A company that runs cleaning machines in hospitals needs a disinfection spray robot. It drives mapped routes through corridors and waiting halls, leaves a fine mist behind it, checks the temperature of people it meets, and shows and speaks messages.

The company charges and repairs its own machines. Its mechanics work with hand tools and must reach fuses and circuit boards with the robot standing on its wheels. Ward staff refill the liquid at ordinary sinks. Mist settles on the machine all day, and it is wiped with the same disinfectant. Visitors walk close by, and routes pass ramps and open stairs.

The maker builds service robots in small series, assembled by hand. It can keep no more than three closed moulds for this product.

| Need | Target or limit |
|---|---|
| Yearly volume | 120 |
| Disinfectant carried | 10 litres (10 kg) |
| Heaviest filled item to lift | 8 kg |
| Mist | at least 5 l/h, drops up to 60 µm, made at 6 bar as the disinfectant's approval asks |
| Running time | 4 h at 150 W average |
| Speed on the level | 0.8 m/s |
| Ramps | 1:12, full load |
| Open stairs | stops short of the edge from full speed |
| Contact with a standing leg | at most 400 N |
| Sideways push at head height | 15% of full weight without tipping |
| Camera view | ±170° round, 30° down to 60° up |
| Width, everything fitted | 820 mm |
| Height, cameras level | 1,300 mm |
| Mass, empty | 70 kg |
| Existing docks | 25.6 V batteries; two sprung contacts 224 mm apart, entering from behind, working 28 to 38 mm above the floor |
| Emergency stop | IEC 60947-5-1, 22.5 mm panel hole |

The designer's answer:

**Ten litres, and who lifts them**

The liquid decides the layout. Ten litres in one tank is over 10 kg, above the 8 kg that one person may lift. A tank built into the body would avoid lifting, but then filling and leaks happen above the electronics. So I use two 5-litre sprayers, each about 7 kg full by estimate, with a carrying handle. They stand on the rear diagonals, 44° either side of the rear centre line. One large tank on the centre line would sit at least 100 mm further back and move the loaded robot's centre of mass back by 100 × 10/70 = 14 mm. It would also cover the stop button and the service opening.

Rigid brackets would have to pierce the body shell. A fabric belt with two pouches does not, and two buckles release it. The body tapers upward by 7°, so the belt wedges as it settles. The two full sprayers weigh about 132 N. With a friction of 0.3 the belt needs 132/(2π × 0.42) = 50 N of tension, shared by two straps. On a wet shell with no friction it would need about 170 N.

Each sprayer has a 5 W diaphragm pump, a normally closed valve and a 0.3 mm tip, rated at 3 l/h in 45 µm drops at 6 bar. The wand is clamped to the handle and aimed by hand.

**Keeping the drive wheels on the floor**

Full weight is 70 × 9.81 = 687 N. A 1:12 ramp needs 57 N, or 57 × 0.085/2 = 2.4 N m a wheel. Two hub motors of 170 mm diameter give 6 N m each, and at 90 rpm they make 0.8 m/s. They need no gearbox or chain for a mechanic to look after.

With one castor in front and one behind, a rigid chassis fails at the foot of a ramp. The front castor touches 168 mm ahead of the axle and rises 14 mm, the rear one touches 212 mm behind, and the drive wheels hang nearly 8 mm in the air. Springs would cure that, but the tall body would lean on them. Instead the drive wheels and front castor share a rocker. Its pivot is 55 mm ahead of the axle and 135 mm behind the castor's swivel, so the wheels take about 70% of the pivot's load. The ramp's foot uses 3.7 to 3.8° of swing, and rubber buffers stop it at 3.8°. That leaves no real margin.

The wheel carriers are milled 6061 blocks with bronze bushes on 16 mm stainless pins. Each axle lies in a split clamp with its cap underneath. Four M6 screws release a wheel downward, with the robot blocked up.

**Stopping near people and stairs**

Each drive wheel has a 5 N m spring-applied brake. Together they give 118 N, or 1.7 m/s². From 0.8 m/s the robot stops in 190 mm, plus 48 mm for a 60 ms delay: about 240 mm. Sensors looking straight down at the front castor would see a stair too late. Two sensors therefore look ahead through the front band and meet the floor 348 mm beyond the castor.

A laser scanner looks out of a 26.5 mm slot between base and body. Above 0.1 m/s the robot may only run ahead, with the scanner's field clear. The field is 760 mm wide, which covers the pouches, but leaves out 30 mm at each side of the 820 mm that the robot may measure with touch edges. For those it must be widened to 860 mm. Slower contact is left to a hollow EPDM bumper with a ribbon switch inside. At 0.1 m/s the robot travels about 9 mm after the switch closes. The hollow leaves 9 mm in front of the ribbon, less some 3 mm for the switch's stroke and the folded rib, so solid rubber takes the end of the stop. The stop button, bumper and floor sensors open two contactors in series, which cut drives, head and sprayers.

**A head that holds its aim in the mist**

I allow half a kilogram of camera pod, 50 mm ahead of the tilt axis: 0.25 N m. A NEMA 14 stepper gives 0.12 N m, so direct drive fails, and it would drop the cameras when power is cut. A 50:1 worm gives about 0.12 × 50 × 0.35 = 2.1 N m. Its lead angle is 3.8°, so it locks without a brake. Pan at 60°/s needs 500 rpm at the motor. Both axes use the same wheel, lid, bearings and motor.

Each output runs in two sealed 6804 bearings, 22 mm between centres. The pan axle stands still and is hollow, with a 14 mm bore, so the head's cables rise through the middle. Their long free run in the torso takes the twist. The tilt gear stands in the mist and gets a shaft seal and an O-ring.

**Where the three moulds go**

At 120 robots a year, large panels suit vacuum forming: 3 mm ABS over open forms, trimmed on a router. The shells split into front and rear halves with sponge in the seams. Formed sheet can't give the sprayer hood its wells, bosses and spine, so the hood takes the injection mould, with 1.2° of draft on its walls. The bumper takes the second mould, and the tank, rotationally moulded in HDPE, the third. Small covers, pods and the camera housing are printed. The structure is laser-cut plate and four 20 mm aluminium profiles, which only need sawing, tapping and reaming.

Liquid thread lock cracks ABS, so screws that clamp it carry a nylon patch instead. A fan blows filtered air into the body, which then leaks outward.

**Building it and opening it again**

The rocker, wheels, 25.6 V 30 Ah battery and drivers go on a 6.35 mm steel chassis, closed by the deck. The floor plate follows with its posts, then the base shells, electronics, shelf, waist plate and front lower shell. Head and torso come next. The rear lower shell goes on after them, just before the belt and sprayers, so with the belt off, six screws open it to the fuses, boards, switchgear and filter. The two sprayer cords plug into sealed sockets at the rear.

The battery is slower to reach. Its rear base shell is held by screws that are reached through plugged holes in the floor plate, so two shells come off. The battery is changed only every few years, but its fuse lies there too, so this stays open.

**Check against the brief**

- Liquid: met; two tanks of about 6 litres hold 5 each. Filled item: about 7 kg with 5 litres, met by estimate, to be weighed. Filled to the brim it comes to about 8 kg, so the tank needs a 5-litre mark, which the model lacks.
- Refilling: not shown. The filler's mouth is 316 mm above the tank's foot, so the buyer must say how much room there is under the taps.
- Mist: 6 l/h in 45 µm drops at 6 bar by the tip's rating; to be tested with the real liquid.
- Running time: 768/150 = 5.1 h, met.
- Speed: 0.8 m/s, met. Ramp: 2.4 of 6 N m is torque enough; the foot of the ramp is to be tested, because the rocker all but reaches its buffers there; buffers of 9 mm instead of 10 would let it swing 4.3°.
- Stairs: 240 against 348 mm on the level, met on a dry floor; to be tested on a wet one, where the tyres may slide. Running down a 1:12 ramp, the brakes have only 118 − 57 = 61 N to spare, or 0.87 m/s², and from full speed stopping would take about 420 mm. So the computer must hold the robot to 0.6 m/s on mapped ramps, where it then stops in 207 + 36 = 243 mm. That limit isn't set yet; with it, the need is met there too, on a dry floor.
- Leg contact: missed at the pouches, and to be tested at the bumper, because its hollow closes before the robot stands; the larger base's bumper needs a hollow some 3 mm deeper. The pouches overhang the bumper by 76 mm at each side, with no touch sensor. Before release, each needs a soft touch edge round its outside that stops the robot as the bumper does, deep enough for turns on the spot, when the pouches swing faster than the wheels. That depth has to be worked out with the larger base, which sets how much faster they swing. So has the wiring: the safety controller reads two edges, both taken by the bumper, and the new ones must unplug when the belt comes off.
- Push: missed. The target is 103 N. The centre of mass is about 300 mm up and 41 mm behind the axle, and the line from drive wheel to rear castor passes within 99 mm of it. The robot tips at no more than 687 × 99/1,240 = 55 N, and starts to lean at less, until the rocker meets its buffers. This is the price of two castors and rear tanks. It can't be released without a larger base, whose wheels and castors stand so far out that every tipping line passes at least 0.15 × 1,240 × 70/60 = 217 mm from the centre of mass, with rocker and castors swung the worst way and the tanks dry, when 60 kg must resist the same push. The drive wheels must still grip at the foot of a ramp, the floor sensors must look as far beyond the front wheels as now, and the robot must pass the push both full and empty. The model still has the smaller base, and lacks the touch edges.
- Camera view: met; the stops lie 1° beyond the ends of pan and 3° beyond those of tilt.
- Width: about 740 mm over pouches and hose loop, met; the larger base and the touch edges must keep within 820 mm. Height: 1,299 mm with cameras level, met on nominal sizes with 1 mm to spare, so to be measured; looking up, the pod rises to about 1,335 mm.
- Mass: about 60 kg, met by estimate; the larger base may take up much of the 10 kg to spare, so the new robot is to be weighed.
- Dock: contacts at ±112 mm, 33 mm above the floor, behind 18° ramps; met.
- Emergency stop: 22.5 mm hole at the rear, met.
- Wiping: not shown. The buyer must name the disinfectant, and stressed samples of ABS, polycarbonate and belt cloth must be soaked in it.
- Temperature check: not shown; the thermal camera's error on people has to be measured. Messages: a touch screen and two speakers, met.
- Repair access: met for the power board's fuses and the body's two boards; the battery's own fuse lies behind two shells, and the head's board needs the head taken apart. Both need a hatch, in the rear base shell and the upper pan housing, unless the buyer agrees to the longer work. Volume and moulds: three closed moulds, met.

design.py (build123d, millimetres) builds the pieces and their assembly, and ends with product, the parts list, where each made piece names the folder of its shop programs. Its other words: bodies: what moves as one, the first standing still; joins: how the copies of a body hold; joints: a tree, each at 0 in the pose drawn; stops: copies that meet at the end of a range; couples: gears, screws, belts and cables; rolls: how it runs on the floor; cables: drawn only; order: each copy with the way it comes from, and how far; show: about six seconds of the product at work; along: threaded on before the wire is fixed; carries: the load of its use; yearly: how many are made in a year; spec: the ratings, loads, sizes and flows of such a product; drives: what moves each axis; tools: tool points with their payload. Part 1 of 6:

FILE: design.py
"""Hospital disinfection spray robot: a differential base, a tapered body with a screen, a pan-tilt camera head and two pump sprayers on a belt. It faces +y."""

import math
from functools import cache

from build123d import *


# Stock
PLATE, DISC_T, BRIDGE_T, FRAME_T, BRACKET_T, COVER_T = 6.35, 3.04, 4.76, 3.04, 1.9, 1.52  # sheet gauges
WALL, SEAM, SPLIT = 3, 1, 0.4  # formed shells: the wall, and half of the gap between front and rear; half of that gap in bumper and ears
SEAL_WEB, SEAL_FLANGE, SEAL_SUNK = 3, (8, 1), 0.5  # sponge T-section in the seams; its web is squeezed by a third
CLEAR = {2.5: 2.9, 3: 3.4, 4: 4.5, 5: 5.5, 6: 6.6, 8: 9}  # ISO 273 medium holes
PITCH = {2.5: 0.45, 3: 0.5, 4: 0.7, 5: 0.8, 6: 1, 8: 1.25}
PILOT = {2.9: 2.3, 3.5: 2.8}  # holes for tapping screws in plastics
CLINCH = {4: 5.4, 5: 6.4}  # holes for self-clinching nuts

# Chassis and bumper
CHASSIS_R, CHASSIS_TOP = 265, 50
CHASSIS_Z = CHASSIS_TOP - PLATE
RIM_T, RIM_TOP, RIM_ANGLE, RIM_LEAD_ANGLE = 2.66, 79, 89.8, 25
BUMPER_R, BUMPER_Z, BUMPER_H, BUMPER_WALL = 285, 44, 36, 4
RIBBON_W, RIBBON_T, RIBBON_PLAY, BUMPER_RIB, BUMPER_RIB_R = 14, 4, 0.5, 2, 0.5  # the ribbon switch on the rim, and the rib that presses it and then folds over
BUMPER_IN, BUMPER_MID = CHASSIS_R + RIM_T, BUMPER_Z + BUMPER_H / 2

# Drive wheels: they share one rocker with the front castor, and the body stands on its pivot and on the rear castor
WHEEL_X, WHEEL_R, WHEEL_W = 210, 85, 50
AXLE_D, AXLE_FLAT, AXLE_IN, AXLE_SLOT = 16, 6.5, 80, 16.2
BRAKE_R, BRAKE_T, BRAKE_X = 38, 4, -WHEEL_W / 2 - 0.5  # the brake's magnet, beside the wheel
LEVER, LEVER_GRIP, LEVER_ANGLE, LEVER_THROW = (96, 12, 2), (10, 32), 55, 10  # the brake's hand release: it slants down under the chassis, and is lifted to let go
LEVER_WAY, LEVER_WAY_AT = (40, 80), (198, 58)  # its notch in the chassis, ahead of the right wheel and behind the left one
CARRIER_X, CARRIER_W, CARRIER_Y, CARRIER_H = 156, 42, (-66, 110), 34
CAP_W, CAP_SLOT, CAP_GAP, CAP_THREAD, CAP_SCREWS = 48, 50, 0.3, 14, [(x, y) for x in (-12, 12) for y in (-15, 15)]
PIVOT_Y, PIVOT_D, PIVOT_PLAY, PIVOT_PRESS, PIVOT_W, PIVOT_HEAD, PIVOT_LEAD, END_PLAY = 55, 16, 0.08, 0.04, 25.4, 2, 0.4, 0.5
BUSH_D, BUSH_FLANGE = 20, 3
ROCKER_BACK, ROCKER_IN, ROCKER_KNEE, ROCKER_THREAD, ROCKER_SCREWS = 73, 106, 175, 17, [(x, y) for x in (-11, 11) for y in (82, 101)]
GUIDE_Y, GUIDE_D, GUIDE_HOLE, POST_D, POST_L, POST_THREAD = -50, 12, 18, 15.875, 131, 14
STOP_D, STOP_T = 28, 10
PIVOT_X, GUIDE_SHOULDER = CARRIER_X - CARRIER_W / 2 - BUSH_FLANGE - END_PLAY - PIVOT_W / 2, 2 * WHEEL_R - CHASSIS_TOP
STOP_EDGE = Vector(WHEEL_R - CHASSIS_TOP - STOP_T, PIVOT_Y - GUIDE_Y + STOP_D / 2)
ROCK = round(math.degrees(math.acos(CARRIER_H / 2 / STOP_EDGE.length) - math.atan2(STOP_EDGE.Y, STOP_EDGE.X)), 2)  # to the buffers; the foot of a 1:12 ramp takes 3.7 degrees
DECK_Z, DECK_R = CHASSIS_TOP + POST_L, 250
DECK_TOP = DECK_Z + PLATE
GUIDES, PIVOTS = [(s * CARRIER_X, GUIDE_Y) for s in (-1, 1)], [(s * PIVOT_X, PIVOT_Y) for s in (-1, 1)]
DECK_POSTS = [(x, y) for x in (-195, 195) for y in (-125, 125)]
POSTS = GUIDES + PIVOTS + DECK_POSTS

# Castors
CASTOR_Y, CASTOR_R, CASTOR_TRAIL, CASTOR_TOP, CASTOR_PLATE = 190, 32.5, 22, 88, 66
CASTOR_WELLS = {CASTOR_Y: 64, -CASTOR_Y: 60}  # the front castor swings with the rocker
CASTOR_SCREWS = [(x, y) for x in (-26, 26) for y in (-26, 26)]
BRIDGE_SPAN, BRIDGE_W, BRIDGE_FOOT = 124, 68, 32
BRIDGE_SCREWS = [(x, y) for x in (-84, 84) for y in (-18, 18)]

# Floor sensors: four look straight down, behind the drive wheels and the rear castor, and two look ahead through panes in the sensor band
DROPS, DROP_D, DROP_L, DROP_HOLE = [(-222, -122), (-60, -243), (60, -243), (222, -122)], 12, 32, 12.5
LOOK_TURN, LOOK_DIP, LOOK_BACK, LOOK_HOLE = 17, 23, 28, 25  # the beams meet the floor 348 ahead of the front castor and 64 outside the tyres
LOOK_W, LOOK_FOOT, LOOK_SCREWS = 24, 46, [(-6.5, -38), (6.5, -38)]  # their brackets, from the middle of the pane

# Battery, drivers and charging contacts
BATTERY, BATTERY_BACK, BATTERY_FOOT, BATTERY_SOCKET, PAD_T, PAD_SQUEEZE = (190, 280, 82), -134, 2, (-52, 45), 6, 2  # it slides out over the rear castor
BATTERY_DATA = (-76, 26)  # the socket of its gauge
POLE = 3.6  # half the pitch of an XT60 plug
CRADLE_POSTS, CRADLE_POST_L, CRADLE_THREAD, CRADLE_H = [(x, y) for y in (110, -146) for x in (-75, 75)], 42, 12, 34
CRADLE_Z, CRADLE_BACK, CRADLE_FRONT = CHASSIS_TOP + CRADLE_POST_L, BATTERY_BACK - 20, BATTERY_BACK + BATTERY[1] + PAD_T - PAD_SQUEEZE
BATTERY_Z = CRADLE_Z + DISC_T
DRIVER, DRIVER_AT, DRIVER_SCREW_Y = (56, 86, 32), (130, -156), 49
CONTACT, CONTACT_T, CONTACT_AT, INSULATOR_T, INSULATOR_SCREW_Y, INSULATOR_SEAT = (22, 36), 4.76, (112, -66), 10.5, 26, 5
RAMP_L, RAMP_TIP = 26, 2  # the dock's sprung contacts come from behind, and ride up a slope of 18 degrees
CONTACT_SUNK, TERMINAL_SLEEVE, TERMINAL_T, TERMINAL_L = 4.5, (4.2, 7, 14), 0.8, 17  # the terminal's stack is all metal

# Base shell and its sensors
BASE_Z, BASE_R, BASE_TOP_R, BASE_EDGE = 80.5, 270, 267, 10
BASE_TOP = DECK_TOP + WALL
BASE_SCREWS, DRIVER_WAY = [(-200, 108), (-108, 200), (108, 200), (200, 108)], 10  # of the front half; a straight driver reaches them through plugged holes in the floor plate
BAND_Z, BAND_H, BAND_T, BAND_ANGLE = 148, 45, 0.91, 79
SONAR_ANGLES, SONAR_FACE, INFRARED_ANGLES, INFRARED_FACE, SENSOR_D = (-62, -31, 0, 31, 62), (46, 28, 11), (-47, 47), (58, 37, 2), 16
INFRARED_T = 1  # of the two dark panes
REAR_SONAR_Z, DOCK_Z, DOCK_SLOT = 140, 103, (26, 6)
SCANNER_Y, SCANNER_W, SCANNER_Z, SCANNER_TOP = 222, 50, 146, 216
SCANNER_SCREWS, HANGER_SCREWS = [(-18, 0), (18, 0)], [(x, y) for x in (-40, 40) for y in (-12, 12)]

# Scanner slot
PILLAR_X, PILLAR_D, PILLAR_H, COVER_W, COVER_Y = 149, 22.225, 34.5, 80, (-132, 40)
PILLARS = [(x, y) for x in (-PILLAR_X, PILLAR_X) for y in (-112, 20)]
COVER_MID, COVER_SCREWS = sum(COVER_Y) / 2, [(33, 66), (-33, -66)]
RISER, RISER_D = (132, -18), 34  # cable ways through deck and floor, and air outlets of the body
RISERS = [(-RISER[0], RISER[1]), RISER]
FLOOR_Z, FLOOR_R, FLOOR_SEAL = DECK_TOP + PILLAR_H, 258.5, 6  # a sponge strip round the plate is squeezed by three tenths
FLOOR_TOP = FLOOR_Z + PLATE
DIFFUSER_IN, DIFFUSER_R, DIFFUSER_T, LIGHT_ANGLE = 248, 260, 5, 98
LIGHT_LEAD, LIGHT_HOLE = (232, 66), 8  # over the light strip

# Frame
TOWER, TOWER_W = [(x, y) for x in (-58, 58) for y in (-50, 50)], 20
SHELF_TOP, SHELF_R, WAIST_R, NECK_PLATE, NECK_PLATE_TOP = 445, 240, 182, (140, 124), 1012
TOWER_L, TOWER_M, TOWER_THREAD, SLOT_LIP, SLOT_DEPTH = NECK_PLATE_TOP - PLATE - FLOOR_TOP, 5, 18, 1.8, 6
CORNER_T, CORNER_HOLE = 3, 12  # 20 series corner brackets
CORNER_SCREWS = [(math.copysign(abs(x) + TOWER_W / 2 + CORNER_HOLE, x), y) for x, y in TOWER]
REST_PIN, REST_HOLE = (4, 30), 3.97  # pins through the posts, on which shelf and waist plate lie
LUG_ANGLES, LUG_W, LUG_T, LUG_TAB, LUG_HOLE, LUG_SCREW_UP = (45, 135, 225, 315), 16, DISC_T, 15, 16, 9.5
SEAM_ANGLES = (80, 100, 260, 280)  # lugs on shelf and floor plate hold the lower shells beside their seams
SHELF_ANGLES, FOOT_ANGLES = LUG_ANGLES + SEAM_ANGLES, (0, *SEAM_ANGLES)
FLANGE_PLAY, LUG_SLOT = 1.5, 10  # the lower shells' flanges are faced to the wall's thickness, and slide between waist plate and lugs with play on both sides
LUG_SPACER = (4.3, 8, WALL + 2 * FLANGE_PLAY)
COMPUTER, COMPUTER_Y, COMPUTER_SCREWS = (180, 120, 52), 140, [(x, y) for x in (-97, 97) for y in (-40, 40)]
FAN_AT, FAN_W, FAN_H, FILTER_H, FAN_SCREWS = (-212, 0), 60, 25, 10, [(-25, -25), (25, 25)]  # it blows filtered air in, so that mist stays out
# Switchgear on the floor plate: size, places, and the place of a screw in its foot
CONTACTOR, CONTACTORS, CONTACTOR_SCREW = (36, 56, 48), [(-22, -52), (22, -52)], (0, 34)
SAFETY, SAFETY_AT, SAFETY_SCREW = (90, 64, 60), (0, 26), (51, 0)
SAFETY_PORTS = {"contactor 1": (-22, -24), "stop": (0, -24), "supply": (14, -24), "contactor 2": (21, -24), "controller": (28, -24), "reset": (-8, -16), "rear bumper": (38, -18), "front bumper": (38, -8),
                "right driver": (38, 2), "right drop": (38, 10), "scanner": (28, 10), "left driver": (-38, -18), "rear drops": (-38, -8), "left drop": (-38, 2)}
CHOPPER, CHOPPER_AT, CHOPPER_SCREW = (48, 50, 30), (-136, -158), (30, 0)

SHELF_WAYS, SHELF_WAY, CENTRE_WAY = [(0, -165), (70, 150), (-185, 0), (185, 0)], 50, 70  # cable and air ways

# Circuit boards: size, place, screw holes, and the place of each socket on the board
BOARD_T, BOARD_CORNER, BOARD_HOLE, SPACER_L = 1.6, 2, 3.2, 8
POWER_BOARD, POWER_AT, POWER_HOLES, FUSE_AT = (170, 100), (0, -150), [(x, y) for x in (-80, 0, 80) for y in (-45, 45)], (-52, 32)
POWER_SOCKETS = {"battery": (-72, 22), "charge plus": (-72, -2), "charge minus": (-72, -7), "chopper": (-72, -27), "left driver": (-58, -40), "right driver": (-30, -40), "contactors": (-28, -3.3),
                 "precharge": (54, -14), "sprayer 1": (14, -41), "sprayer 2": (30, -41), "safety": (46, -41), "button": (62, -41), "computer": (20, 41), "controller": (58, 41), "signals": (76, 5)}
CONTROL_BOARD, CONTROL_AT, CONTROL_HOLES = (76, 146), (196, -20), [(x, y) for x in (-33, 33) for y in (-68, 68)]
CONTROL_SOCKETS = {"power": (2, -66), "computer": (-12, 66), "signals": (8, 66),
                   **{name: (-31, 40 - 18 * k) for k, name in enumerate(("battery", "head", "front sensors", "rear sensors", "fan", "safety"))},
                   **{name: (31, 40 - 18 * k) for k, name in enumerate(("chest sensor", "left low pod", "left mid pod", "right low pod", "right mid pod", "light"))}}
HEAD_BOARD, HEAD_BOARD_AT, HEAD_HOLES = (76, 56), (-5, 1149), [(-34, -24), (34, -24), (34, 24)]  # it hangs upside down, so that its sockets lie below the housing's seam
HEAD_SOCKETS = {"pan encoder": (-24, 7), "supply": (-10.5, 7.5), "pan motor": (2, 7), "tilt motor": (15, 7), "tilt encoder": (28, 7)}

# Lower body: corners (radius, height) of its outline
LOWER = [(266, 220), (260, 350), (233, 565), (188.5, 672)]
LOWER_Z, LOWER_TOP, FLANGE_IN = LOWER[0][1], LOWER[3][1], 155
WAIST_TOP = LOWER_TOP - WALL - FLANGE_PLAY
WAIST_LUG_Z, BULKHEAD_TOPS = WAIST_TOP + LUG_SPACER[2], (SHELF_TOP, WAIST_TOP)
FOOT_LEAN, LEAN = (math.degrees(math.atan2(r0 - r1, z1 - z0)) for (r0, z0), (r1, z1) in (LOWER[0:2], LOWER[1:3]))
WINDOW_Z, WINDOW_W, WINDOW_H, WINDOW_T, WINDOW_LAP = 599, 274, 72, 2, 8
EYE, PANE_T, PANE_ANGLE, CHEST_SONAR_Z, CHEST_SONAR_FACE = (76, 20), 0.5, 11.5, 615, (52, 22, 10)  # in the window: the depth camera's clear pane, and an ultrasonic sensor
STOP_Z, STOP_THREAD, STOP_HOLE, STOP_DISC = 617, 22, 22.5, 52  # IEC 60947-5-1 panel hole
BUTTON_Z, BUTTON_ANGLE, RESET_ANGLE, BUTTON_THREAD, BUTTON_HOLE = 256, 183.5, 176.5, 16, 16.5
SOCKET_Z, SOCKET_ANGLE, SOCKET_PANEL, SOCKET_STEP, PLUG_L = 466, 184.5, (30, 44, 3), 10, 24
DEPTH_Y, DEPTH_Z, DEPTH_CAMERA, DEPTH_SCREWS = 180, 586, (90, 25, 25), [(-22.5, 142), (22.5, 142)]
# Side pods: height, place of the face, radius of face and foot
LOW_POD, MID_POD, EAR_POD = (343, 272, 21, 29), (577, 241, 17, 26), (824, 183, 31, 48)
POD_SONAR, SPEAKER = (26, 7), (48, 10)
POD_LEAD_Y, POD_HOLE_Y, POD_HOLE = 7.5, 11, 14  # the way through shell and pod passes a four-way PH plug

# Torso: rows of height, half width, depth in front, and fullness in front
WAIST_GAP, WAIST_SEAL = 2.8, (6, 4)  # the torso's edge squeezes a sponge strip by three tenths
SKIRT_Z, SKIRT_R, SKIRT_TOP = LOWER_TOP + WAIST_GAP, 187.5, 690
RING_Z, RING_H, RING_T, RING_HOLE = SKIRT_Z, 15, 1.21, 7.5
SKIRT_TOP_R = SKIRT_R - (SKIRT_TOP - SKIRT_Z) * math.tan(math.radians(LEAN))
TORSO = [(SKIRT_TOP, SKIRT_TOP_R, SKIRT_TOP_R, 2), (725, 180, 175, 2.1), (770, 173, 162, 2.42), (825, 164, 146, 2.9), (880, 156, 132, 3.3), (925, 148, 121, 3.6),
         (960, 141, 113, 3.8), (985, 133, 107, 3.8), (1003, 122, 100, 3.5), (1015, 106, 90, 3), (1021.5, 85, 77, 2.4), (1024, 62, 62, 2)]
TORSO_TOP = TORSO[-1][0]
BEZEL_W, BEZEL_Z, BEZEL_TOP, BEZEL_RIM, BEZEL_T, BEZEL_EDGE = 204, 699, 1009, 7, 12, 1.2
BEZEL_FLANGE = (845, 220, 170)  # height of its middle, width and length
SCREEN_Y, SCREEN_Z, SCREEN_LEAN, DISPLAY = 122, 853, 11.3, (154, 262, 6)
BEZEL_DOTS = {4: [(0, 141)], 2: [(x, y) for x in (-86, 86) for y in (-100, -40, 20)]}  # blind holes of the bezel, by diameter
BOSS_X, BOSS_Z, SCREW_WAY, VENT_Z = 141, 868, 9, 945

# Neck and pan housing
NECK_R, NECK_Z, NECK_TOP, NECK_WALL, NECK_ROOF, COLLAR_HOLE = 54, 1030, 1106, 3, 8, 102
COLLAR_GAP, NECK_GAP = 2, 1.4  # over the torso's top, and round the neck
COLLAR_R, COLLAR_CORE, COLLAR_SEAL_T = NECK_R + 1.5, COLLAR_HOLE / 2 - 0.5, 3  # a sponge ring under the collar is squeezed by a third
NECK_SCREWS = [(42.5 * math.cos(math.radians(a)), 42.5 * math.sin(math.radians(a))) for a in (45, 135, 225, 315)]  # four M5 on a circle of 85
AXLE_BORE, AXLE_SCREWS = 14, [(18, 0), (0, 18), (-18, 0), (0, -18)]
HOUSING, HOUSING_R, HOUSING_WALL, HOUSING_Z, HOUSING_SEAM, HOUSING_LINE = (135, 96), 58, 2.5, 1100, 1149, 1170
HOUSING_SCREWS = [(60.5, 40), (-60.5, -40)]
PAN_Z, TILT_Y, TILT_Z, PAN_RANGE, TILT_RANGE, OVERRUN = 1127, 57, 1240, (-170, 170), (-30, 60), 3

# Worm gears of pan and tilt: the wheel turns about z, the worm lies along x
MODULE, TEETH, WORM_D, WORM_L, FACE_W, BACKLASH = 0.8, 50, 12, 18, 7, 0.15
WORM_Y, LEAD = -(MODULE * TEETH + WORM_D) / 2, math.pi * MODULE
HELIX = math.degrees(math.atan(MODULE / WORM_D))
CASE_R, CASE_BACK, CASE_H, CAVITY_D, WORM_BORE, SHAFT_WAY = 30, 43, 16, 44, 14.5, 28
CASE_THREAD, KEY_WAYS, PIN_DEPTH, SHAFT_THREAD = {2.5: 7, 3: 9, 4: 8}, (4.5, 5.5), 4, 9
PAN_FACE, TILT_FACE = 30, 49  # from the wheel's axis to the motor's end of the case
MAIN_BEARING, WORM_BEARING = (20, 32, 7, 23.8), (5, 16, 5, 8.5)  # 6804 and 625: bore, outside, width, inner ring
SEAT_D, SLIP = MAIN_BEARING[1] - 0.01, 0.02  # M7 in the housings; the shafts slip in, on retaining compound
SEAT_LOW, SEAT_HIGH, LID_TOP, HUB_SCREW_Z, FINGER_Z, COLLAR_TOP = -4, 11, 20, 7, 24, 27
LID_SCREWS = [(x, y) for x in (-18.5, 18.5) for y in (-18.5, 18.5)]
SHAFT_SEAL_W, LID_BORE, LID_SEAL = 4, 27, 2  # the tilt gear stands in the mist: a shaft seal closes its case, and an O-ring round the collar its lid
STOP_R, PIN_D, PIN_L, PIN_HOLE = 19.5, 3, 10, 2.98
PIN_ANGLE = math.degrees(2 * math.asin(PIN_D / 2 / STOP_R))
STOP_ANGLES = (270, 90 + TILT_RANGE[0] - OVERRUN - PIN_ANGLE, 90 + TILT_RANGE[1] + OVERRUN + PIN_ANGLE)  # one pin stops pan just past both ends, two stop tilt
MOTOR_W, MOTOR_L, MOTOR_SHAFT, MOTOR_SCREWS = 35, 28, 15, [(x, y) for x in (-13, 13) for y in (-13, 13)]  # NEMA 14
MOTOR_PILOT = (22.05, 2.5)  # for the NEMA 14 pilot of 22
WORM_SCREW, WORM_SOCKET, COVER_SCREW = 10, 16.5, 12
COVER_SCREWS_Z = [(WORM_Y, -COVER_SCREW), (WORM_Y, COVER_SCREW)]
SHAFT_R, WHEEL_FLAT, FLAT_W, BOSS_R, HUB_R, AXLE_FLANGE, FLANGE_T = MAIN_BEARING[0] / 2, 9.5, 6.35, 11.75, 15, NECK_TOP - PAN_Z, 4.5
RELIEF, CLIP_GROOVE = (9.4, 4), (4, 0.74)  # diameter and width; the groove is that of DIN 6799 size 4
WORM_TIP, WORM_ROOT = WORM_D / 2 + MODULE, WORM_D / 2 - 1.25 * MODULE
GROOVE_FOOT = LEAD / 2 - 2 * 1.25 * MODULE * math.tan(math.radians(20))
TILT_X, TILT_SHAFT, SHAFT_SCREW = -2, 68, 5.5
FRAME_TOP, FRAME_Y, FRAME_HOLES, FRAME_SLOT, SHIM_T = TILT_Z - TILT_FACE, 44, {-1: 4.8, 1: 4.3}, 5.7, 0.46  # the right leg places the frame, by an ISO 273 fine hole and a slot; a shim fills the gap at the left one
FRAME_SCREWS = {-1: [(y, PAN_Z + 10.5) for y in (-24, -13)], 1: [(y, PAN_Z - 10.5) for y in (-22, -4)]}
HOUSING_TOP = FRAME_TOP + HOUSING_WALL
BRACKET_SCREWS, BRACKET_Z, HEAD_RISER = [(-20, 3), (20, 3)], (1212, 1229, 1289), (0, -19)
PLUG_WAY, RISER_LEADS = 16, {"antenna": ((-4, 0), 1.8), "camera": ((1, -2), 4), "encoder": ((1, 3.5), 2.5)}  # place in the grommet and diameter
ROOF_WAY, ROOF_SEAL_T, ROOF_SQUEEZE = (2 * CASE_H, 2 * (CASE_BACK + WORM_Y)), 2, 0.3  # round the tilt gear

# Camera pod, about the tilt axis: rows of depth, half width, bottom, top and fullness
POD = [(-25, 42, -26, 53, 2.6), (-18, 45.5, -33, 55, 2.65), (-5, 47, -38, 56.5, 2.75), (8, 47.5, -39.5, 57, 2.85), (22, 47.5, -40, 57, 2.9), (36, 47.5, -40, 57, 2.95), (50, 47.5, -40, 57, 3)]
FACE = [POD[-1], (62, 48, -42, 57.5, 3.1), (73, 47.5, -42, 57, 3.1), (78, 45.5, -40, 55, 3.1), (80, 42.5, -37, 52, 3.1)]
POD_WALL, LENS_X, LENS_Z, LENS_D, LAMP_Z, CAMERA_BACK = 2.2, 20.5, 9, 32, -27, 44
POD_FRONT, CAMERA_SCREWS, FACE_SCREW_X = FACE[-1][0], [(0, 35), (0, -14)], 47
CAMERA_THREADS = [(0, -11.5), (0, 11.5)]
POD_BULKHEAD, POD_OPENING = 33, 62  # the cameras' room is shut off from the gear

BELT_Z, BELT_TOP, CLOTH, TAPE, BINDING_W = 375, 548, 1, 0.5, 9
NOTCH_W, NOTCH_D = (150, 96), 22
WEB_W, WEB_Z, WEB_ANGLES, WEB_BEND, BUCKLE_ANGLE = 40, (518, 408), (4, 28.5), 250, 178.5
WEB_RUN, WEB_FLAT, WEB_TURN, TAIL_L, TAIL_FOLD, TAIL_DROP, TAIL_HEM = 80, 1.5, 189, 55, 50, 150, 12  # the straps that are pulled tight: standing part, turn round the bar, and free ends
LOOP_R, LOOP_ANGLE, LOOP_LEG, BUCKLE_BAR, LOCK_BAR, LOCK_LIP = 2, 95, 22, (27.5, 1.6), (27.5, 0.45), (34, 3.3)
POUCH_ANGLE, POUCH_AT, POUCH_R, POUCH_LEG = 44, 364, 107, 45
POUCH_TOP, POUCH_SLOPE, POUCH_SPAN = 557, 9, 13  # height over its middle, rise outward, and degrees to each side that its seams take up
FLOOR_RIM, SEAM_LAP, SEAM_TAPE_L = 12, 14, 148  # the laps of the seams that carry a sprayer
REAR_PANEL, BELT_SEAMS = (180 - POUCH_ANGLE + POUCH_SPAN, 179), (150, 178, 210)

# Sprayers, from the middle of the tank's bottom; the cap lies toward +y. The hood's walls lean by the mould's draft
TANK_AT, TANK_Z, TANK_R, TANK_H, TANK_WALL = 356, BELT_Z + CLOTH, 92, 250, 3
TANK_EDGE, NECK_SEAT = 6, (43, 0.5)  # the top is flat under the whole filler neck, and its seat is faced
TANK_POSTS, TANK_POST_D, TANK_POST_H, INSERT, SCREW_WELL = [(68 * math.cos(math.radians(a)), 68 * math.sin(math.radians(a))) for a in (20, 145, 235)], 15.875, 30, (4, 5, 8), 10  # the hood is screwed to the tank
HOOD_R, HOOD_Z, HOOD_SHOULDER, HOOD_TOP, SPINE_TOP, HOOD_WALL, DRAFT = 100, 224, 278, 314, 324, 2.5, 1.2
HOOD_CONE = ((HOOD_R, HOOD_Z), (HOOD_R - (HOOD_SHOULDER - HOOD_Z) * math.tan(math.radians(DRAFT)), HOOD_SHOULDER))
LOBE_Y, LOBE_R, LOBE_TOP, SPINE_GROOVES = 91, 14, 266, (9, 1.5, 0.8)  # the rib under the cap; place, width and depth of two grooves down the spine
TONGUE, HOOD_COVER = (18, 16), (90, 268, 0.8)  # width and length of the rib's end below the hood's edge; width, top and height of the cover round the spine
HANDLE_SCREWS, HANDLE_SEATS = [(0, -80), (0, 14)], (SPINE_TOP - HOOD_WALL, HOOD_TOP - HOOD_WALL - 0.07)
FILLER_Y, FILLER_D, FILLER_PITCH, FILLER_TOP, CAP_D, CAP_H = 64, 42, 3, 316, 56, 22
FILLER_THREAD, RUN_OUT, FILLER_HOLE, CAP_ROOF, VENT_D, VENT_T = 13, 5, 36, 4, 1, 0.3
FILLER_L, FILLER_TIGHT = FILLER_TOP - TANK_H + NECK_SEAT[1], 0.08  # the neck is spin-welded by its tight spigot and its shoulder
NOZZLE_L, TIP_THREAD, TIP_L, JET_D, TIP_SEAL, SEAL_SEAT = 12, (5, 10), 6, 0.3, 1.5, (8.8, 1.2)  # the seal is squeezed by a fifth
HANDLE_D, HANDLE_Z, CLAMP_Y, CLAMP_PITCH, CLAMP_W = 25.4, 356, -28, 54, 18
HANDLE_SEAM, CLAMP_LUG, CLAMP_RIVETS, KNOB = (1, 0.6), (40, 4), [(7, -7), (7, 7)], (18, 26)
# The handle's feet blend into the hood: rows of height, middle, half width and half length
HANDLE_FEET = ([(HOOD_TOP - 7, 15, 28, 17.5), (HOOD_TOP + 8, 13.5, 16.5, 15), (HOOD_TOP + 24, 9.5, 11.5, 11.5)], [(SPINE_TOP, -80, 19, 14.5), (SPINE_TOP + 7, -80, 14.5, 13.5), (SPINE_TOP + 18, -78.5, 11.5, 11.5)])
LINER_T, LINER_SQUEEZE, LINER_ANGLE = 2, 0.15, 172
PUMP_AT, PUMP_Z, PUMP_H, DIP_D, DIP_WALL, DIP_L, BUNG_D = (-30, -8), 262, 32, 6, 1, 245, 14
DIP_TOP, HOSE_D, PUSH_IN, COLLET_BITE, ELBOW = 4, 6.35, 13, 0.09, (7, 22)  # hose of 1/4 inch, and its depth in a fitting
PUMP_SCREWS = [(PUMP_AT[0] + 48, PUMP_AT[1] + y) for y in (-24, 24)]
WAND_D, WAND_WALL, WAND_L, GRIP_WALL, GRIP_L = 19.05, 2, 265, 3.1, 105
LANCE_D, LANCE_WALL, LANCE_TAIL, LANCE_OUT, LANCE_R, LANCE_BEND, LANCE_TIP = 6.35, 1, 24, 30, 20, 35, 24
LANCE_RUN, LANCE_HOLE = LANCE_TAIL + WAND_L + LANCE_OUT, 6.5
# Left and right: side, turn of the sprayer, tail of the wand behind its clamp, turn of the nozzle
SPRAYERS = [(-1, 46, 38, 15), (1, -36, 58, -50)]
AIM_RANGE = (-88, 113)  # until the knob, or the wand, meets the hood


# ---------------------------------------------------------------- Drawing aids

BASED, HUNG = (Align.CENTER, Align.CENTER, Align.MIN), (Align.CENTER, Align.CENTER, Align.MAX)
FLIP, FAR = Rot(180, 0, 0), 600


def polar(r, angle):
    return r * math.cos(math.radians(angle)), r * math.sin(math.radians(angle))


def outline(corners, plane=Plane.XY, rounds=None):
    """A sketch through corners (u, v); a third number breaks that corner by a chamfer, and rounds gives {corner: radius}."""
    points = []
    for before, corner, after in zip([corners[-1], *corners], corners, [*corners[1:], corners[0]]):
        at = Vector(corner[:2])
        points += [at + (Vector(near[:2]) - at).normalized() * corner[2] for near in (before, after)] if len(corner) > 2 else [at]
    with BuildSketch(plane) as sketch:
        Polygon(*points, align=None)
        for k, radius in (rounds or {}).items():
            fillet(sketch.vertices().sort_by_distance(corners[k][:2])[0], radius)
    return sketch.sketch


def section(corners, rounds=None):
    """Half of the section of a round piece, from corners (radius, height)."""
    return outline(corners, Plane.XZ, rounds)


def holes(plane, spots, d, depth):
    """Holes that go down from a plane."""
    with Locations(plane), Locations(*spots):
        Cylinder(d / 2, depth, align=HUNG, mode=Mode.SUBTRACT)


def countersinks(plane, spots, size, depth):
    """Holes for ISO 10642 screws."""
    holes(plane, spots, CLEAR[size], depth)
    with Locations(plane), Locations(*spots):
        Cone(CLEAR[size] / 2, 1.12 * size, 1.12 * size - CLEAR[size] / 2, align=HUNG, mode=Mode.SUBTRACT)


def top(z):
    return Plane.XY.offset(z)


def under(z):
    """The plane of an underside: its y runs the other way."""
    return Plane((0, 0, z), (1, 0, 0), (0, 0, -1))


def side(x, way=1):
    """A plane that faces along x, with the product's y across and its z up if way is 1."""
    return Plane((x, 0, 0), (0, 1, 0), (way, 0, 0))


def front(y, way=1):
    """A plane that faces along y, with z up."""
    return Plane((0, y, 0), (-way, 0, 0), (0, way, 0))


def strip(path, t, plane):
    """The section of bent sheet along the corners of its middle line, with bends of one thickness inside."""
    path = [Vector(corner) for corner in path]
    lefts = [Vector(0, 0, 1).cross(b - a).normalized() for a, b in zip(path, path[1:])]
    mitres = [(m + n) * (t / 2) / (1 + m.dot(n)) for m, n in zip([lefts[0], *lefts], [*lefts, lefts[-1]])]
    flanks = [tuple(corner + mitre * s)[:2] for s in (1, -1) for corner, mitre in list(zip(path, mitres))[::s]]
    turns = {k: math.copysign(t / 2, m.cross(n).Z) for k, (m, n) in enumerate(zip(lefts, lefts[1:]), 1)}
    return outline(flanks, plane, {**{k: 1.5 * t - turn for k, turn in turns.items()}, **{-1 - k: 1.5 * t + turn for k, turn in turns.items()}})


def radius_at(line, z):
    """The radius of a cone through two corners (radius, height), at a height."""
    (r0, z0), (r1, z1) = line
    return r0 + (r1 - r0) * (z - z0) / (z1 - z0)


def on_cone(line, z, angle, out=0):
    """The plane that touches a cone at a height and an angle from the front toward +x: z points out of it, y up its slope."""
    (r0, z0), (r1, z1) = line
    normal = Vector(0, z1 - z0, r0 - r1).normalized()
    return Plane(Rot(0, 0, -angle) * Plane(Vector(0, radius_at(line, z), z) + normal * out, (-1, 0, 0), normal).location)


def wrap(line, z0, z1, out, t, start, end):
    """A strip of thickness t that lies on a cone, or a distance out from it, between two angles from the front."""
    low, high = on_cone(line, z0, start, out), on_cone(line, z1, start, out)
    face = Face(Wire.make_polygon([low.origin, low.origin + low.z_dir * t, high.origin + high.z_dir * t, high.origin]))
    return Solid.revolve(face, end - start, Axis((0, 0, 0), (0, 0, -1)))


def oval(half, low, high, n_low, n_high, count=40):
    """Points round a section that is half wide and runs from low to high; n is 2 for an ellipse and more for a fuller one."""
    points = []
    for k in range(count):
        c, s = polar(1, 360 * k / count)
        n, reach = (n_high, high) if s > 0 else (n_low, -low)
        r = (abs(c) ** n + abs(s) ** n) ** (-1 / n)
        points.append((half * r * c, reach * r * s))
    return points


def ring(points):
    return Wire([Edge.make_spline(points, periodic=True, parameters=list(range(len(points) + 1)))])


def skin(grid, inset):
    """A smooth solid through rows of points round z, set in by a wall."""
    rings = []
    for i, row in enumerate(grid):
        before, after = grid[max(i - 1, 0)], grid[min(i + 1, len(grid) - 1)]
        points = [p - (row[(j + 1) % len(row)] - row[j - 1]).cross(after[j] - before[j]).normalized() * inset for j, p in enumerate(row)]
        if i in (0, len(grid) - 1):
            points = [Vector(p.X, p.Y, row[0].Z - (inset if i else 0)) for p in points]
        rings.append(ring(points))
    return Solid.make_loft(rings)


def half_space(way, gap=SEAM):
    """All that lies ahead of the side seams (1), or behind them (-1)."""
    return Solid.make_box(2 * FAR, FAR, 3 * FAR, Plane((-FAR, gap if way > 0 else -FAR - gap, 0)))


BASE_CONE, FOOT_CONE, BELT_CONE, CHEST_CONE = ((BASE_R, BASE_Z), (BASE_TOP_R, BASE_TOP)), LOWER[0:2], LOWER[1:3], LOWER[2:4]
SKIRT_CONE = ((SKIRT_R, SKIRT_Z), (SKIRT_TOP_R, SKIRT_TOP))
SCREEN = Plane((0, SCREEN_Y, SCREEN_Z), (-1, 0, 0), (0, *polar(1, SCREEN_LEAN)))
LOWER_LUGS = [on_cone(cone, z + LUG_SCREW_UP, a) for cone, z, angles in ((BELT_CONE, SHELF_TOP, SHELF_ANGLES), (FOOT_CONE, FLOOR_TOP, FOOT_ANGLES)) for a in angles]
WAIST_LUGS = [on_cone(SKIRT_CONE, WAIST_LUG_Z + LUG_SCREW_UP, a) for a in LUG_ANGLES]
FOOT_LUG_R, SHELF_LUG_R, WAIST_LUG_R = (radius_at(cone, z) - WALL - 0.2 for cone, z in ((FOOT_CONE, FLOOR_TOP), (BELT_CONE, SHELF_TOP), (SKIRT_CONE, WAIST_LUG_Z)))
FOOT_SPOTS, SHELF_SPOTS, WAIST_SPOTS = ([polar(r - LUG_HOLE, 90 - a) for a in angles] for r, angles in ((FOOT_LUG_R, FOOT_ANGLES), (SHELF_LUG_R, SHELF_ANGLES), (WAIST_LUG_R, LUG_ANGLES)))
STOP_FACE, SOCKET_FACE = on_cone(CHEST_CONE, STOP_Z, 180), on_cone(BELT_CONE, SOCKET_Z, SOCKET_ANGLE)
BUTTON_FACE, RESET_FACE = on_cone(FOOT_CONE, BUTTON_Z, BUTTON_ANGLE), on_cone(FOOT_CONE, BUTTON_Z, RESET_ANGLE)
CHEST_SONAR = on_cone(CHEST_CONE, CHEST_SONAR_Z, 0, -WALL)
SONARS, INFRAREDS = ([on_cone(BASE_CONE, BAND_Z, a) for a in angles] for angles in (SONAR_ANGLES, INFRARED_ANGLES))
LOOKS = [Pos(pane.origin) * Rot(0, 0, -s * LOOK_TURN) for s, pane in zip((-1, 1), INFRAREDS)]
LOOK_SEAT = Plane(Rot(90 - LOOK_DIP, 0, 0) * Pos(0, 0, LOOK_BACK))


# ---------------------------------------------------------------- Shells


@cache
def base_body(inset=0, z=BASE_Z):
    with BuildPart() as body:
        revolve(section([(0, z), (radius_at(BASE_CONE, z) - inset, z), (BASE_TOP_R - inset, BASE_TOP - inset), (0, BASE_TOP - inset)], {2: BASE_EDGE - inset}))
    return body.part


@cache
def lower_body(inset=0, z=LOWER_Z):
    cones = [[(r - inset * math.hypot(1, (a[0] - b[0]) / (a[1] - b[1])), h) for r, h in (a, b)] for a, b in (FOOT_CONE, BELT_CONE, CHEST_CONE)]
    knees = [(radius_at(cone, h), h) for cone, (_, h) in zip(cones[1:], LOWER[1:3])]
    with BuildPart() as body:
        revolve(section([(0, z), (radius_at(cones[0], z), z), *knees, (radius_at(cones[2], LOWER_TOP - inset), LOWER_TOP - inset), (0, LOWER_TOP - inset)],
                        {2: 700, 3: 90 - inset, 4: max(6 - inset, 1)}))
    return body.part


@cache
def torso_body(inset=0, z=SKIRT_Z):
    dome = skin([[Vector(x, y, h) for x, y in oval(half, -half, ahead, 2, n)] for h, half, ahead, n in TORSO], inset)
    r = radius_at(SKIRT_CONE, z) - inset
    skirt = Solid.make_loft([ring([Vector(x, y, z) for x, y in oval(r, -r, r, 2, 2)]), dome.faces().filter_by(GeomType.PLANE).sort_by(Axis.Z)[0].outer_wire()])
    with BuildPart() as body:
        add(dome)
        add(skirt)
    return body.part


def pillar_notches(way):
    """The openings in the top of a base shell, which let it slide off past the pillars and the scanner"""
    with BuildSketch(top(BASE_TOP)) as notches:
        with Locations((-PILLAR_X, COVER_MID), (PILLAR_X, COVER_MID)):
            RectangleRounded(COVER_W - 8, COVER_Y[1] - COVER_Y[0] - 8, 10)
        if way > 0:
            SlotCenterPoint((0, SCANNER_Y / 2), (0, SCANNER_Y), SCANNER_W + 2)
    return notches.sketch


def dock_slot():
    with BuildSketch(front(-BASE_R - 2, -1)) as slot:
        with Locations((0, DOCK_Z)):
            SlotOverall(*DOCK_SLOT)
    return slot.sketch


def base_holes(way):
    """The drilled holes of a base shell: (plane, diameter)."""
    sensors = [(face, SENSOR_D) for face in SONARS] + [(face, LOOK_HOLE) for face in INFRAREDS] if way > 0 else [(on_cone(BASE_CONE, REAR_SONAR_Z, 180), SENSOR_D)]
    return sensors + [(Plane((x, way * y, BASE_TOP)), 5.5) for x, y in BASE_SCREWS]


def drill_shell(places):
    for plane, d in places:
        holes(plane.offset(4), [(0, 0)], d, 4 + 3 * WALL)


def base_shell(way):
    with BuildPart() as shell:
        add(base_body())
        add(base_body(WALL, BASE_Z - 10), mode=Mode.SUBTRACT)
        add(half_space(way), mode=Mode.INTERSECT)
        extrude(pillar_notches(way), -2 * WALL, mode=Mode.SUBTRACT)
        if way < 0:
            extrude(dock_slot(), -10, mode=Mode.SUBTRACT)
        drill_shell(base_holes(way))
    return shell.part


def make_front_base_shell():
    return base_shell(1)


def make_rear_base_shell():
    return base_shell(-1)


def window_outline():
    with BuildSketch(front(FAR / 2)) as window:
        with Locations((0, WINDOW_Z)):
            SlotOverall(WINDOW_W, WINDOW_H)
    return window.sketch


def eye_outline():
    with BuildSketch(front(FAR / 2)) as eye, Locations((0, DEPTH_Z)):
        SlotOverall(*EYE)
    return eye.sketch


def flange_opening():
    """The opening in the top of the lower shells, with a slot for each lug's spacer"""
    with BuildSketch(top(LOWER_TOP)) as opening:
        Circle(FLANGE_IN)
        for x, y in WAIST_SPOTS:
            SlotCenterPoint((x, 0), (x, y), LUG_SLOT)
        fillet([v for v in opening.vertices() if abs(math.hypot(v.X, v.Y) - FLANGE_IN) < 0.01 and abs(v.Y) > 1], 2)
    return opening.sketch


def pod_lead(pod, way, x):
    return Plane((way * x, POD_HOLE_Y, pod[0]), z_dir=(way, 0, 0)), POD_HOLE


def lower_holes(way):
    """The drilled holes of a lower shell, but for the countersunk ones: (plane, diameter)."""
    if way > 0:
        return [pod_lead(pod, s, radius_at(cone, pod[0])) for pod, cone in ((LOW_POD, FOOT_CONE), (MID_POD, CHEST_CONE)) for s in (-1, 1)]
    sockets = [(Plane(SOCKET_FACE.location * Pos(0, y)), 17) for y in (-SOCKET_STEP, SOCKET_STEP)]
    return sockets + [(STOP_FACE, STOP_HOLE), (BUTTON_FACE, BUTTON_HOLE), (RESET_FACE, BUTTON_HOLE)]


def lower_shell(way):
    with BuildPart() as shell:
        add(lower_body())
        add(lower_body(WALL, LOWER_Z - 10), mode=Mode.SUBTRACT)
        add(half_space(way), mode=Mode.INTERSECT)
        extrude(flange_opening(), -2 * WALL, mode=Mode.SUBTRACT)
        if way > 0:
            extrude(window_outline(), -FAR / 2, mode=Mode.SUBTRACT)
        drill_shell(lower_holes(way))
        for lug in LOWER_LUGS:
            if way * lug.origin.Y > 0:
                countersinks(lug, [(0, 0)], 3, 2 * WALL)
    return shell.part


def make_front_lower_shell():
    return lower_shell(1)


def make_rear_lower_shell():
    return lower_shell(-1)


def bezel_outline(inset):
    """The arch of the screen's bezel, seen from the front."""
    w, low, high = BEZEL_W / 2 - inset, BEZEL_Z + inset, BEZEL_TOP - inset
    with BuildSketch(front(FAR / 2)) as arch:
        with BuildLine():
            ThreePointArc((-w, low + 12), (0, low), (w, low + 12))
            Line((w, low + 12), (w, high - 14))
            ThreePointArc((w, high - 14), (0, high), (-w, high - 14))
            Line((-w, high - 14), (-w, low + 12))
        make_face()
        fillet(arch.vertices().group_by(Axis.Y)[-1], 38 - inset)
        fillet(arch.vertices().group_by(Axis.Y)[0], 18 - inset)
    return arch.sketch


def screw_ways():
    with BuildSketch(front(-FAR / 2, -1)) as ways:
        with Locations((-BOSS_X, BOSS_Z), (BOSS_X, BOSS_Z)):
            Circle(SCREW_WAY / 2)
    return ways.sketch


def torso_holes(way):
    """For the speakers' leads in front, and two vents in the back: (plane, diameter)."""
    if way > 0:
        return [pod_lead(EAR_POD, s, TORSO[3][1]) for s in (-1, 1)]
    return [(Plane((x, -radius_at([row[1::-1] for row in TORSO[5:7]], VENT_Z), VENT_Z), z_dir=(0, -1, 0)), 5) for x in (-4.5, 4.5)]


def torso_shell(way):
    with BuildPart() as shell:
        add(torso_body())
        add(torso_body(WALL, SKIRT_Z - 10), mode=Mode.SUBTRACT, clean=False)
        add(half_space(way), mode=Mode.INTERSECT, clean=False)
        holes(top(TORSO_TOP + 1), [(0, 0)], COLLAR_HOLE, 3 * WALL)
        if way > 0:
            extrude(bezel_outline(0), -FAR / 2, mode=Mode.SUBTRACT, clean=False)
        else:
            extrude(screw_ways(), -FAR / 2, mode=Mode.SUBTRACT, clean=False)
        drill_shell(torso_holes(way))
        for lug in WAIST_LUGS:
            if way * lug.origin.Y > 0:
                countersinks(lug, [(0, 0)], 3, 2 * WALL)
    return shell.part


def make_front_torso_shell():
    return torso_shell(1)


def make_rear_torso_shell():
    return torso_shell(-1)


def torso_boss(x, way):
    """Bonded inside the torso; a tapping screw draws the rear one to the front one."""
    with BuildPart() as boss:
        with BuildSketch(front(0, way)):
            with Locations((-way * x * (BOSS_X + 12), BOSS_Z)):
                RectangleRounded(38, 20, 5)
        extrude(amount=44 if way > 0 else 90)
        add(torso_body(WALL, SKIRT_Z - 10), mode=Mode.INTERSECT)
        spot = [(way * x * BOSS_X, BOSS_Z)]
        holes(front(0, -way), spot, PILOT[3.5] if way > 0 else 3.9, 16)
        if way < 0:
            holes(front(-6), spot, SCREW_WAY, 90)
    return boss.part


def make_front_left_boss():
    return torso_boss(-1, 1)


def make_front_right_boss():
    return torso_boss(1, 1)


def make_rear_left_boss():
    return torso_boss(-1, -1)


def make_rear_right_boss():
    return torso_boss(1, -1)


def make_screen_bezel():
    with BuildPart() as flanges:  # bonded behind the shell
        with BuildSketch(front(FAR / 2)), Locations((0, BEZEL_FLANGE[0])):
            RectangleRounded(*BEZEL_FLANGE[1:], 5)
        extrude(amount=-FAR / 2)
        add(torso_body(WALL, SKIRT_Z - 10), mode=Mode.INTERSECT, clean=False)
    with BuildPart() as well:
        extrude(bezel_outline(BEZEL_RIM), -FAR / 2)
        split(bisect_by=SCREEN, keep=Keep.TOP)
    with BuildPart() as bezel:
        extrude(bezel_outline(0.4), -FAR / 2)
        add(torso_body(-1.6), mode=Mode.INTERSECT, clean=False)
        add(flanges.part, clean=False)
        split(bisect_by=SCREEN.offset(-BEZEL_T), keep=Keep.TOP)
        add(well.part, mode=Mode.SUBTRACT, clean=False)
        with BuildSketch(SCREEN.offset(3)):
            RectangleRounded(DISPLAY[0] + 1, DISPLAY[1] + 1, 3)
        extrude(amount=-3 - DISPLAY[2], mode=Mode.SUBTRACT, clean=False)
        with BuildSketch(SCREEN):
            RectangleRounded(DISPLAY[0] - 14, DISPLAY[1] - 14, 5)
        extrude(amount=-BEZEL_T - 1, mode=Mode.SUBTRACT, clean=False)
        with BuildSketch(SCREEN):
            for d, spots in BEZEL_DOTS.items():
                with Locations(*spots):
                    Circle(d / 2)
        extrude(amount=1.5, both=True, mode=Mode.SUBTRACT, clean=False)
    with BuildPart() as level:
        add(SCREEN.to_local_coords(bezel.part), clean=False)
        fillet(level.faces().filter_by(GeomType.BSPLINE).sort_by(SortBy.AREA)[-1].inner_wires()[0].edges(), BEZEL_EDGE)
    return level.part


def make_front_window():
    with BuildPart() as window:
        add(lower_body(WALL, LOWER_Z - 10))
        add(lower_body(WALL + WINDOW_T, LOWER_Z - 20), mode=Mode.SUBTRACT)
        with Locations((0, FAR / 4, WINDOW_Z)):
            Box(WINDOW_W + 2 * WINDOW_LAP, FAR / 2, WINDOW_H + 2 * WINDOW_LAP, mode=Mode.INTERSECT)
        extrude(eye_outline(), -FAR / 2, mode=Mode.SUBTRACT)
        drill_shell([(CHEST_SONAR, SENSOR_D)])
    return window.part


def make_eye_pane():
    reach = EYE[1] / 2 + 3
    with BuildPart() as pane:
        add(wrap(CHEST_CONE, DEPTH_Z - reach, DEPTH_Z + reach, -WALL - WINDOW_T - PANE_T, PANE_T, -PANE_ANGLE, PANE_ANGLE))
    return pane.part


def seam_face(body, low=0, high=3 * FAR, inner=0):
    """What the plane of the seams cuts from the right half of a body, between two heights and from a radius outward."""
    return body & outline([(inner, low), (FAR, low), (FAR, high), (inner, high)], Plane.XZ).face()

def side_pod(pod, body, seat, way, half=0):
    """A blister on the left (-1) or right side, with the seat of its sensor or speaker and room for the lead.
    The rear shell slides off freely: a whole blister is relieved behind the seam, and a large one is parted there into a front (1) and a rear half (-1)"""
    z, x, face, foot = pod
    with BuildPart() as blister:
        rise = [(0, 0), (face, 0), (face + 2, -6), (foot, -5 - foot / 2), (foot, -45), (0, -45)]
        revolve(outline([(way * (x + depth), r) for r, depth in rise], top(z), {1: 2.5, 2: 15}), Axis((0, 0, z), (1, 0, 0)))
        add(body, mode=Mode.SUBTRACT)
        if half:
            add(half_space(half, SPLIT), mode=Mode.INTERSECT)
        else:
            extrude(Rot(0, 0, 90 - 90 * way) * Pos(0.2, 0, 0) * seam_face(body), 2 * foot, (0, -1, 0), mode=Mode.SUBTRACT)
        holes(Plane((way * x, 0, z), z_dir=(way, 0, 0)), [(0, 0)], seat[0] + 0.2, seat[1])
        holes(Plane((way * x, 0, z), z_dir=(way, 0, 0)), [(0, 0)], seat[0] - 4, 45)
        if not half:
            holes(pod_lead(pod, way, x - seat[1])[0], [(0, 0)], POD_HOLE, 45)
    return blister.part


def make_left_low_pod():
    return side_pod(LOW_POD, lower_body(), POD_SONAR, -1)


def make_right_low_pod():
    return side_pod(LOW_POD, lower_body(), POD_SONAR, 1)


def make_left_mid_pod():
    return side_pod(MID_POD, lower_body(), POD_SONAR, -1)


def make_right_mid_pod():
    return side_pod(MID_POD, lower_body(), POD_SONAR, 1)


def make_left_ear():
    return side_pod(EAR_POD, torso_body(), SPEAKER, -1, 1)


def make_right_ear():
    return side_pod(EAR_POD, torso_body(), SPEAKER, 1, 1)


def make_left_ear_back():
    return side_pod(EAR_POD, torso_body(), SPEAKER, -1, -1)


def make_right_ear_back():
    return side_pod(EAR_POD, torso_body(), SPEAKER, 1, -1)


def make_waist_ring():
    with BuildPart() as trim:
        add(wrap(SKIRT_CONE, RING_Z, RING_Z + RING_H, 0, RING_T, -89.9, 89.9))
        drill_shell((lug, RING_HOLE) for lug in WAIST_LUGS if lug.origin.Y > 0)  # the torso's screws come out through it
    return trim.part


def make_sensor_band():
    with BuildPart() as band:
        add(wrap(BASE_CONE, BAND_Z - BAND_H / 2, BAND_Z + BAND_H / 2, 0, BAND_T, -90, 90))
        end, low, high = polar(BASE_R, BAND_ANGLE)[0], BAND_Z - BAND_H / 2 - 0.2, BAND_Z + BAND_H / 2 + 0.2
        extrude(outline([(end, low), (FAR, low), (FAR, high), (end, high)], side(0), {0: 18, 3: 18}), FAR, both=True, mode=Mode.INTERSECT)
        for angles, (w, h, r) in ((SONAR_ANGLES, SONAR_FACE), (INFRARED_ANGLES, INFRARED_FACE)):
            with BuildSketch(*(on_cone(BASE_CONE, BAND_Z, a) for a in angles)):
                RectangleRounded(w + 1, h + 1, r + 0.5)
            extrude(amount=5, both=True, mode=Mode.SUBTRACT)
    return band.part


def make_infrared_pane():
    """It looks dark, and lets the beam of a floor sensor through."""
    w, h, r = INFRARED_FACE
    with BuildPart() as pane:
        add(wrap(BASE_CONE, BAND_Z - h, BAND_Z + h, 0, INFRARED_T, -15, 15))
        with BuildSketch(on_cone(BASE_CONE, BAND_Z, 0)):
            RectangleRounded(w, h, r)
        extrude(amount=5, both=True, mode=Mode.INTERSECT)
    return pane.part


def bumper_section(hollow):
    """The outside of the bumper, or the channel for its switch, with the rib."""
    wall = BUMPER_WALL * hollow
    face, tip, low, high = BUMPER_R - wall, BUMPER_IN + RIBBON_T + RIBBON_PLAY, BUMPER_Z + wall, BUMPER_Z + BUMPER_H - wall
    rib = [(r, BUMPER_MID + s * BUMPER_RIB / 2) for r, s in ((face, -1), (tip, -1), (tip, 1), (face, 1))] if hollow else []
    corners = [(BUMPER_IN, low), (face, low), *rib, (face, high), (BUMPER_IN, high)]
    return section(corners, {1: 15 - wall, -2: 11 - wall, **{corners.index(corner): BUMPER_RIB_R for corner in rib}})


def make_bumper():
    with BuildPart() as bumper:
        revolve(bumper_section(False))
        revolve(bumper_section(True), mode=Mode.SUBTRACT)
        add(half_space(1, SPLIT), mode=Mode.INTERSECT)
    return bumper.part


def make_pillar_cover():
    length, high = COVER_Y[1] - COVER_Y[0], FLOOR_Z - BASE_TOP - 0.8
    with BuildPart() as cover:
        with BuildSketch():
            RectangleRounded(COVER_W, length, 10)
            RectangleRounded(COVER_W - 5, length - 5, 7.5, mode=Mode.SUBTRACT)
            with Locations(*COVER_SCREWS):
                Circle(5.5)
        extrude(amount=-high)
        holes(top(0), COVER_SCREWS, PILOT[3.5], 14)
    return cover.part


def make_light_diffuser():
    with BuildPart() as diffuser:
        add(wrap(((DIFFUSER_IN, 0), (DIFFUSER_IN, 1)), 0, DIFFUSER_T, 0, DIFFUSER_R - DIFFUSER_IN, -LIGHT_ANGLE, LIGHT_ANGLE))
    return diffuser.part


def make_socket_panel():
    w, h, t = SOCKET_PANEL
    with BuildPart() as panel:
        with BuildSketch(SOCKET_FACE.offset(t)):
            RectangleRounded(w, h, 4)
        extrude(amount=-2 * t)
        add(lower_body(), mode=Mode.SUBTRACT)
        holes(SOCKET_FACE.offset(t), [(0, -SOCKET_STEP), (0, SOCKET_STEP)], 8.3, 2 * t)
        holes(SOCKET_FACE.offset(0.4), [(0, -SOCKET_STEP), (0, SOCKET_STEP)], 16, t)
    return panel.part


# ---------------------------------------------------------------- Neck and head covers


def make_collar():
    """Its groove holds the top edges of the torso shells."""
    h, groove, r = NECK_Z - NECK_PLATE_TOP, TORSO_TOP + COLLAR_GAP - NECK_PLATE_TOP, NECK_R - NECK_WALL
    with BuildPart() as collar:
        revolve(section([(47, 0, 0.5), (COLLAR_CORE, 0, 0.5), (COLLAR_CORE, groove), (COLLAR_R, groove, 0.3), (COLLAR_R, h, 1.5), (r - 0.08, h), (r - 0.08, h + 4, 0.5), (47, h + 4, 0.5)]))
    return collar.part


def make_collar_seal():
    with BuildPart() as seal:
        Cylinder(COLLAR_R, COLLAR_SEAL_T, align=HUNG)
        holes(top(0), [(0, 0)], 2 * COLLAR_CORE, COLLAR_SEAL_T)
    return seal.part


def make_neck():
    h, r = NECK_TOP - NECK_Z, NECK_R - NECK_WALL
    with BuildPart() as neck:
        revolve(section([(r, 0, 0.5), (NECK_R, 0, 0.5), (NECK_R, h, 1), (12, h, 0.5), (12, h - NECK_ROOF), (r, h - NECK_ROOF)]))
        holes(top(h), NECK_SCREWS, 5, NECK_ROOF)
        holes(top(h), AXLE_SCREWS, CLEAR[4], NECK_ROOF)
    return neck.part


def housing_outline(z, inset):
    with BuildSketch(top(z)) as plan:
        RectangleRounded(HOUSING[0] - 2 * inset, HOUSING[1] - 2 * inset, 6 - inset)
        Circle(HOUSING_R - inset)
        fillet([v for v in plan.vertices() if abs(math.hypot(v.X, v.Y) - HOUSING_R + inset) < 0.01], 8 + inset)
    return plan.sketch


def make_lower_pan_housing():
    with BuildPart() as housing:
        extrude(housing_outline(HOUSING_Z, 0), HOUSING_SEAM - HOUSING_Z)
        chamfer(housing.faces().sort_by(Axis.Z)[0].edges() + housing.faces().sort_by(Axis.Z)[-1].edges(), 0.6)
        extrude(housing_outline(HOUSING_Z + HOUSING_WALL, HOUSING_WALL), HOUSING_SEAM - HOUSING_Z, mode=Mode.SUBTRACT)
        with BuildSketch(top(HOUSING_Z + HOUSING_WALL)):
            with Locations(*HOUSING_SCREWS):
                RectangleRounded(11, 12.5, 3)
        extrude(amount=HOUSING_SEAM - HOUSING_Z - HOUSING_WALL)
        holes(top(HOUSING_SEAM), [(0, 0)], 2 * (NECK_R + NECK_GAP), HOUSING_SEAM)
        holes(top(HOUSING_SEAM), HOUSING_SCREWS, 3.3, 4)
        holes(top(HOUSING_SEAM - 4), HOUSING_SCREWS, 7, HOUSING_SEAM)
    return housing.part


def make_upper_pan_housing():
    high = HOUSING_TOP - HOUSING_SEAM
    with BuildPart() as housing:
        extrude(housing_outline(HOUSING_SEAM, 0), high)
        fillet(housing.faces().sort_by(Axis.Z)[-1].edges(), 2)
        chamfer(housing.faces().sort_by(Axis.Z)[0].edges(), 0.6)
        extrude(housing_outline(HOUSING_SEAM, HOUSING_WALL), high - HOUSING_WALL, mode=Mode.SUBTRACT)
        extrude(housing_outline(HOUSING_LINE, -1) - housing_outline(HOUSING_LINE, 0.5), 0.8, mode=Mode.SUBTRACT)
        with BuildSketch(top(HOUSING_SEAM)):
            with Locations(*HOUSING_SCREWS):
                RectangleRounded(11, 12.5, 3)
        extrude(amount=14)
        holes(under(HOUSING_SEAM), [(x, -y) for x, y in HOUSING_SCREWS], PILOT[2.9], 12)
        with BuildSketch(top(HOUSING_TOP)):
            with Locations((TILT_X, TILT_Y + WORM_Y)):
                Rectangle(ROOF_WAY[0] + 1, ROOF_WAY[1] + 3)
            with Locations(HEAD_RISER):
                Circle(PLUG_WAY / 2)
        extrude(amount=-HOUSING_WALL, mode=Mode.SUBTRACT)
        holes(top(HOUSING_TOP), BRACKET_SCREWS, CLEAR[3], HOUSING_WALL)
    return housing.part


def make_roof_seal():
    """Stuck on the pan housing, where it hugs the foot of the tilt gear"""
    w, l = ROOF_WAY
    with BuildPart() as seal:
        with BuildSketch():
            with Locations((0, 1)):
                RectangleRounded(w + 9, l + 7.6, 3)
            Rectangle(w - 2 * ROOF_SQUEEZE, l - 2 * ROOF_SQUEEZE, mode=Mode.SUBTRACT)
        extrude(amount=ROOF_SEAL_T)
    return seal.part
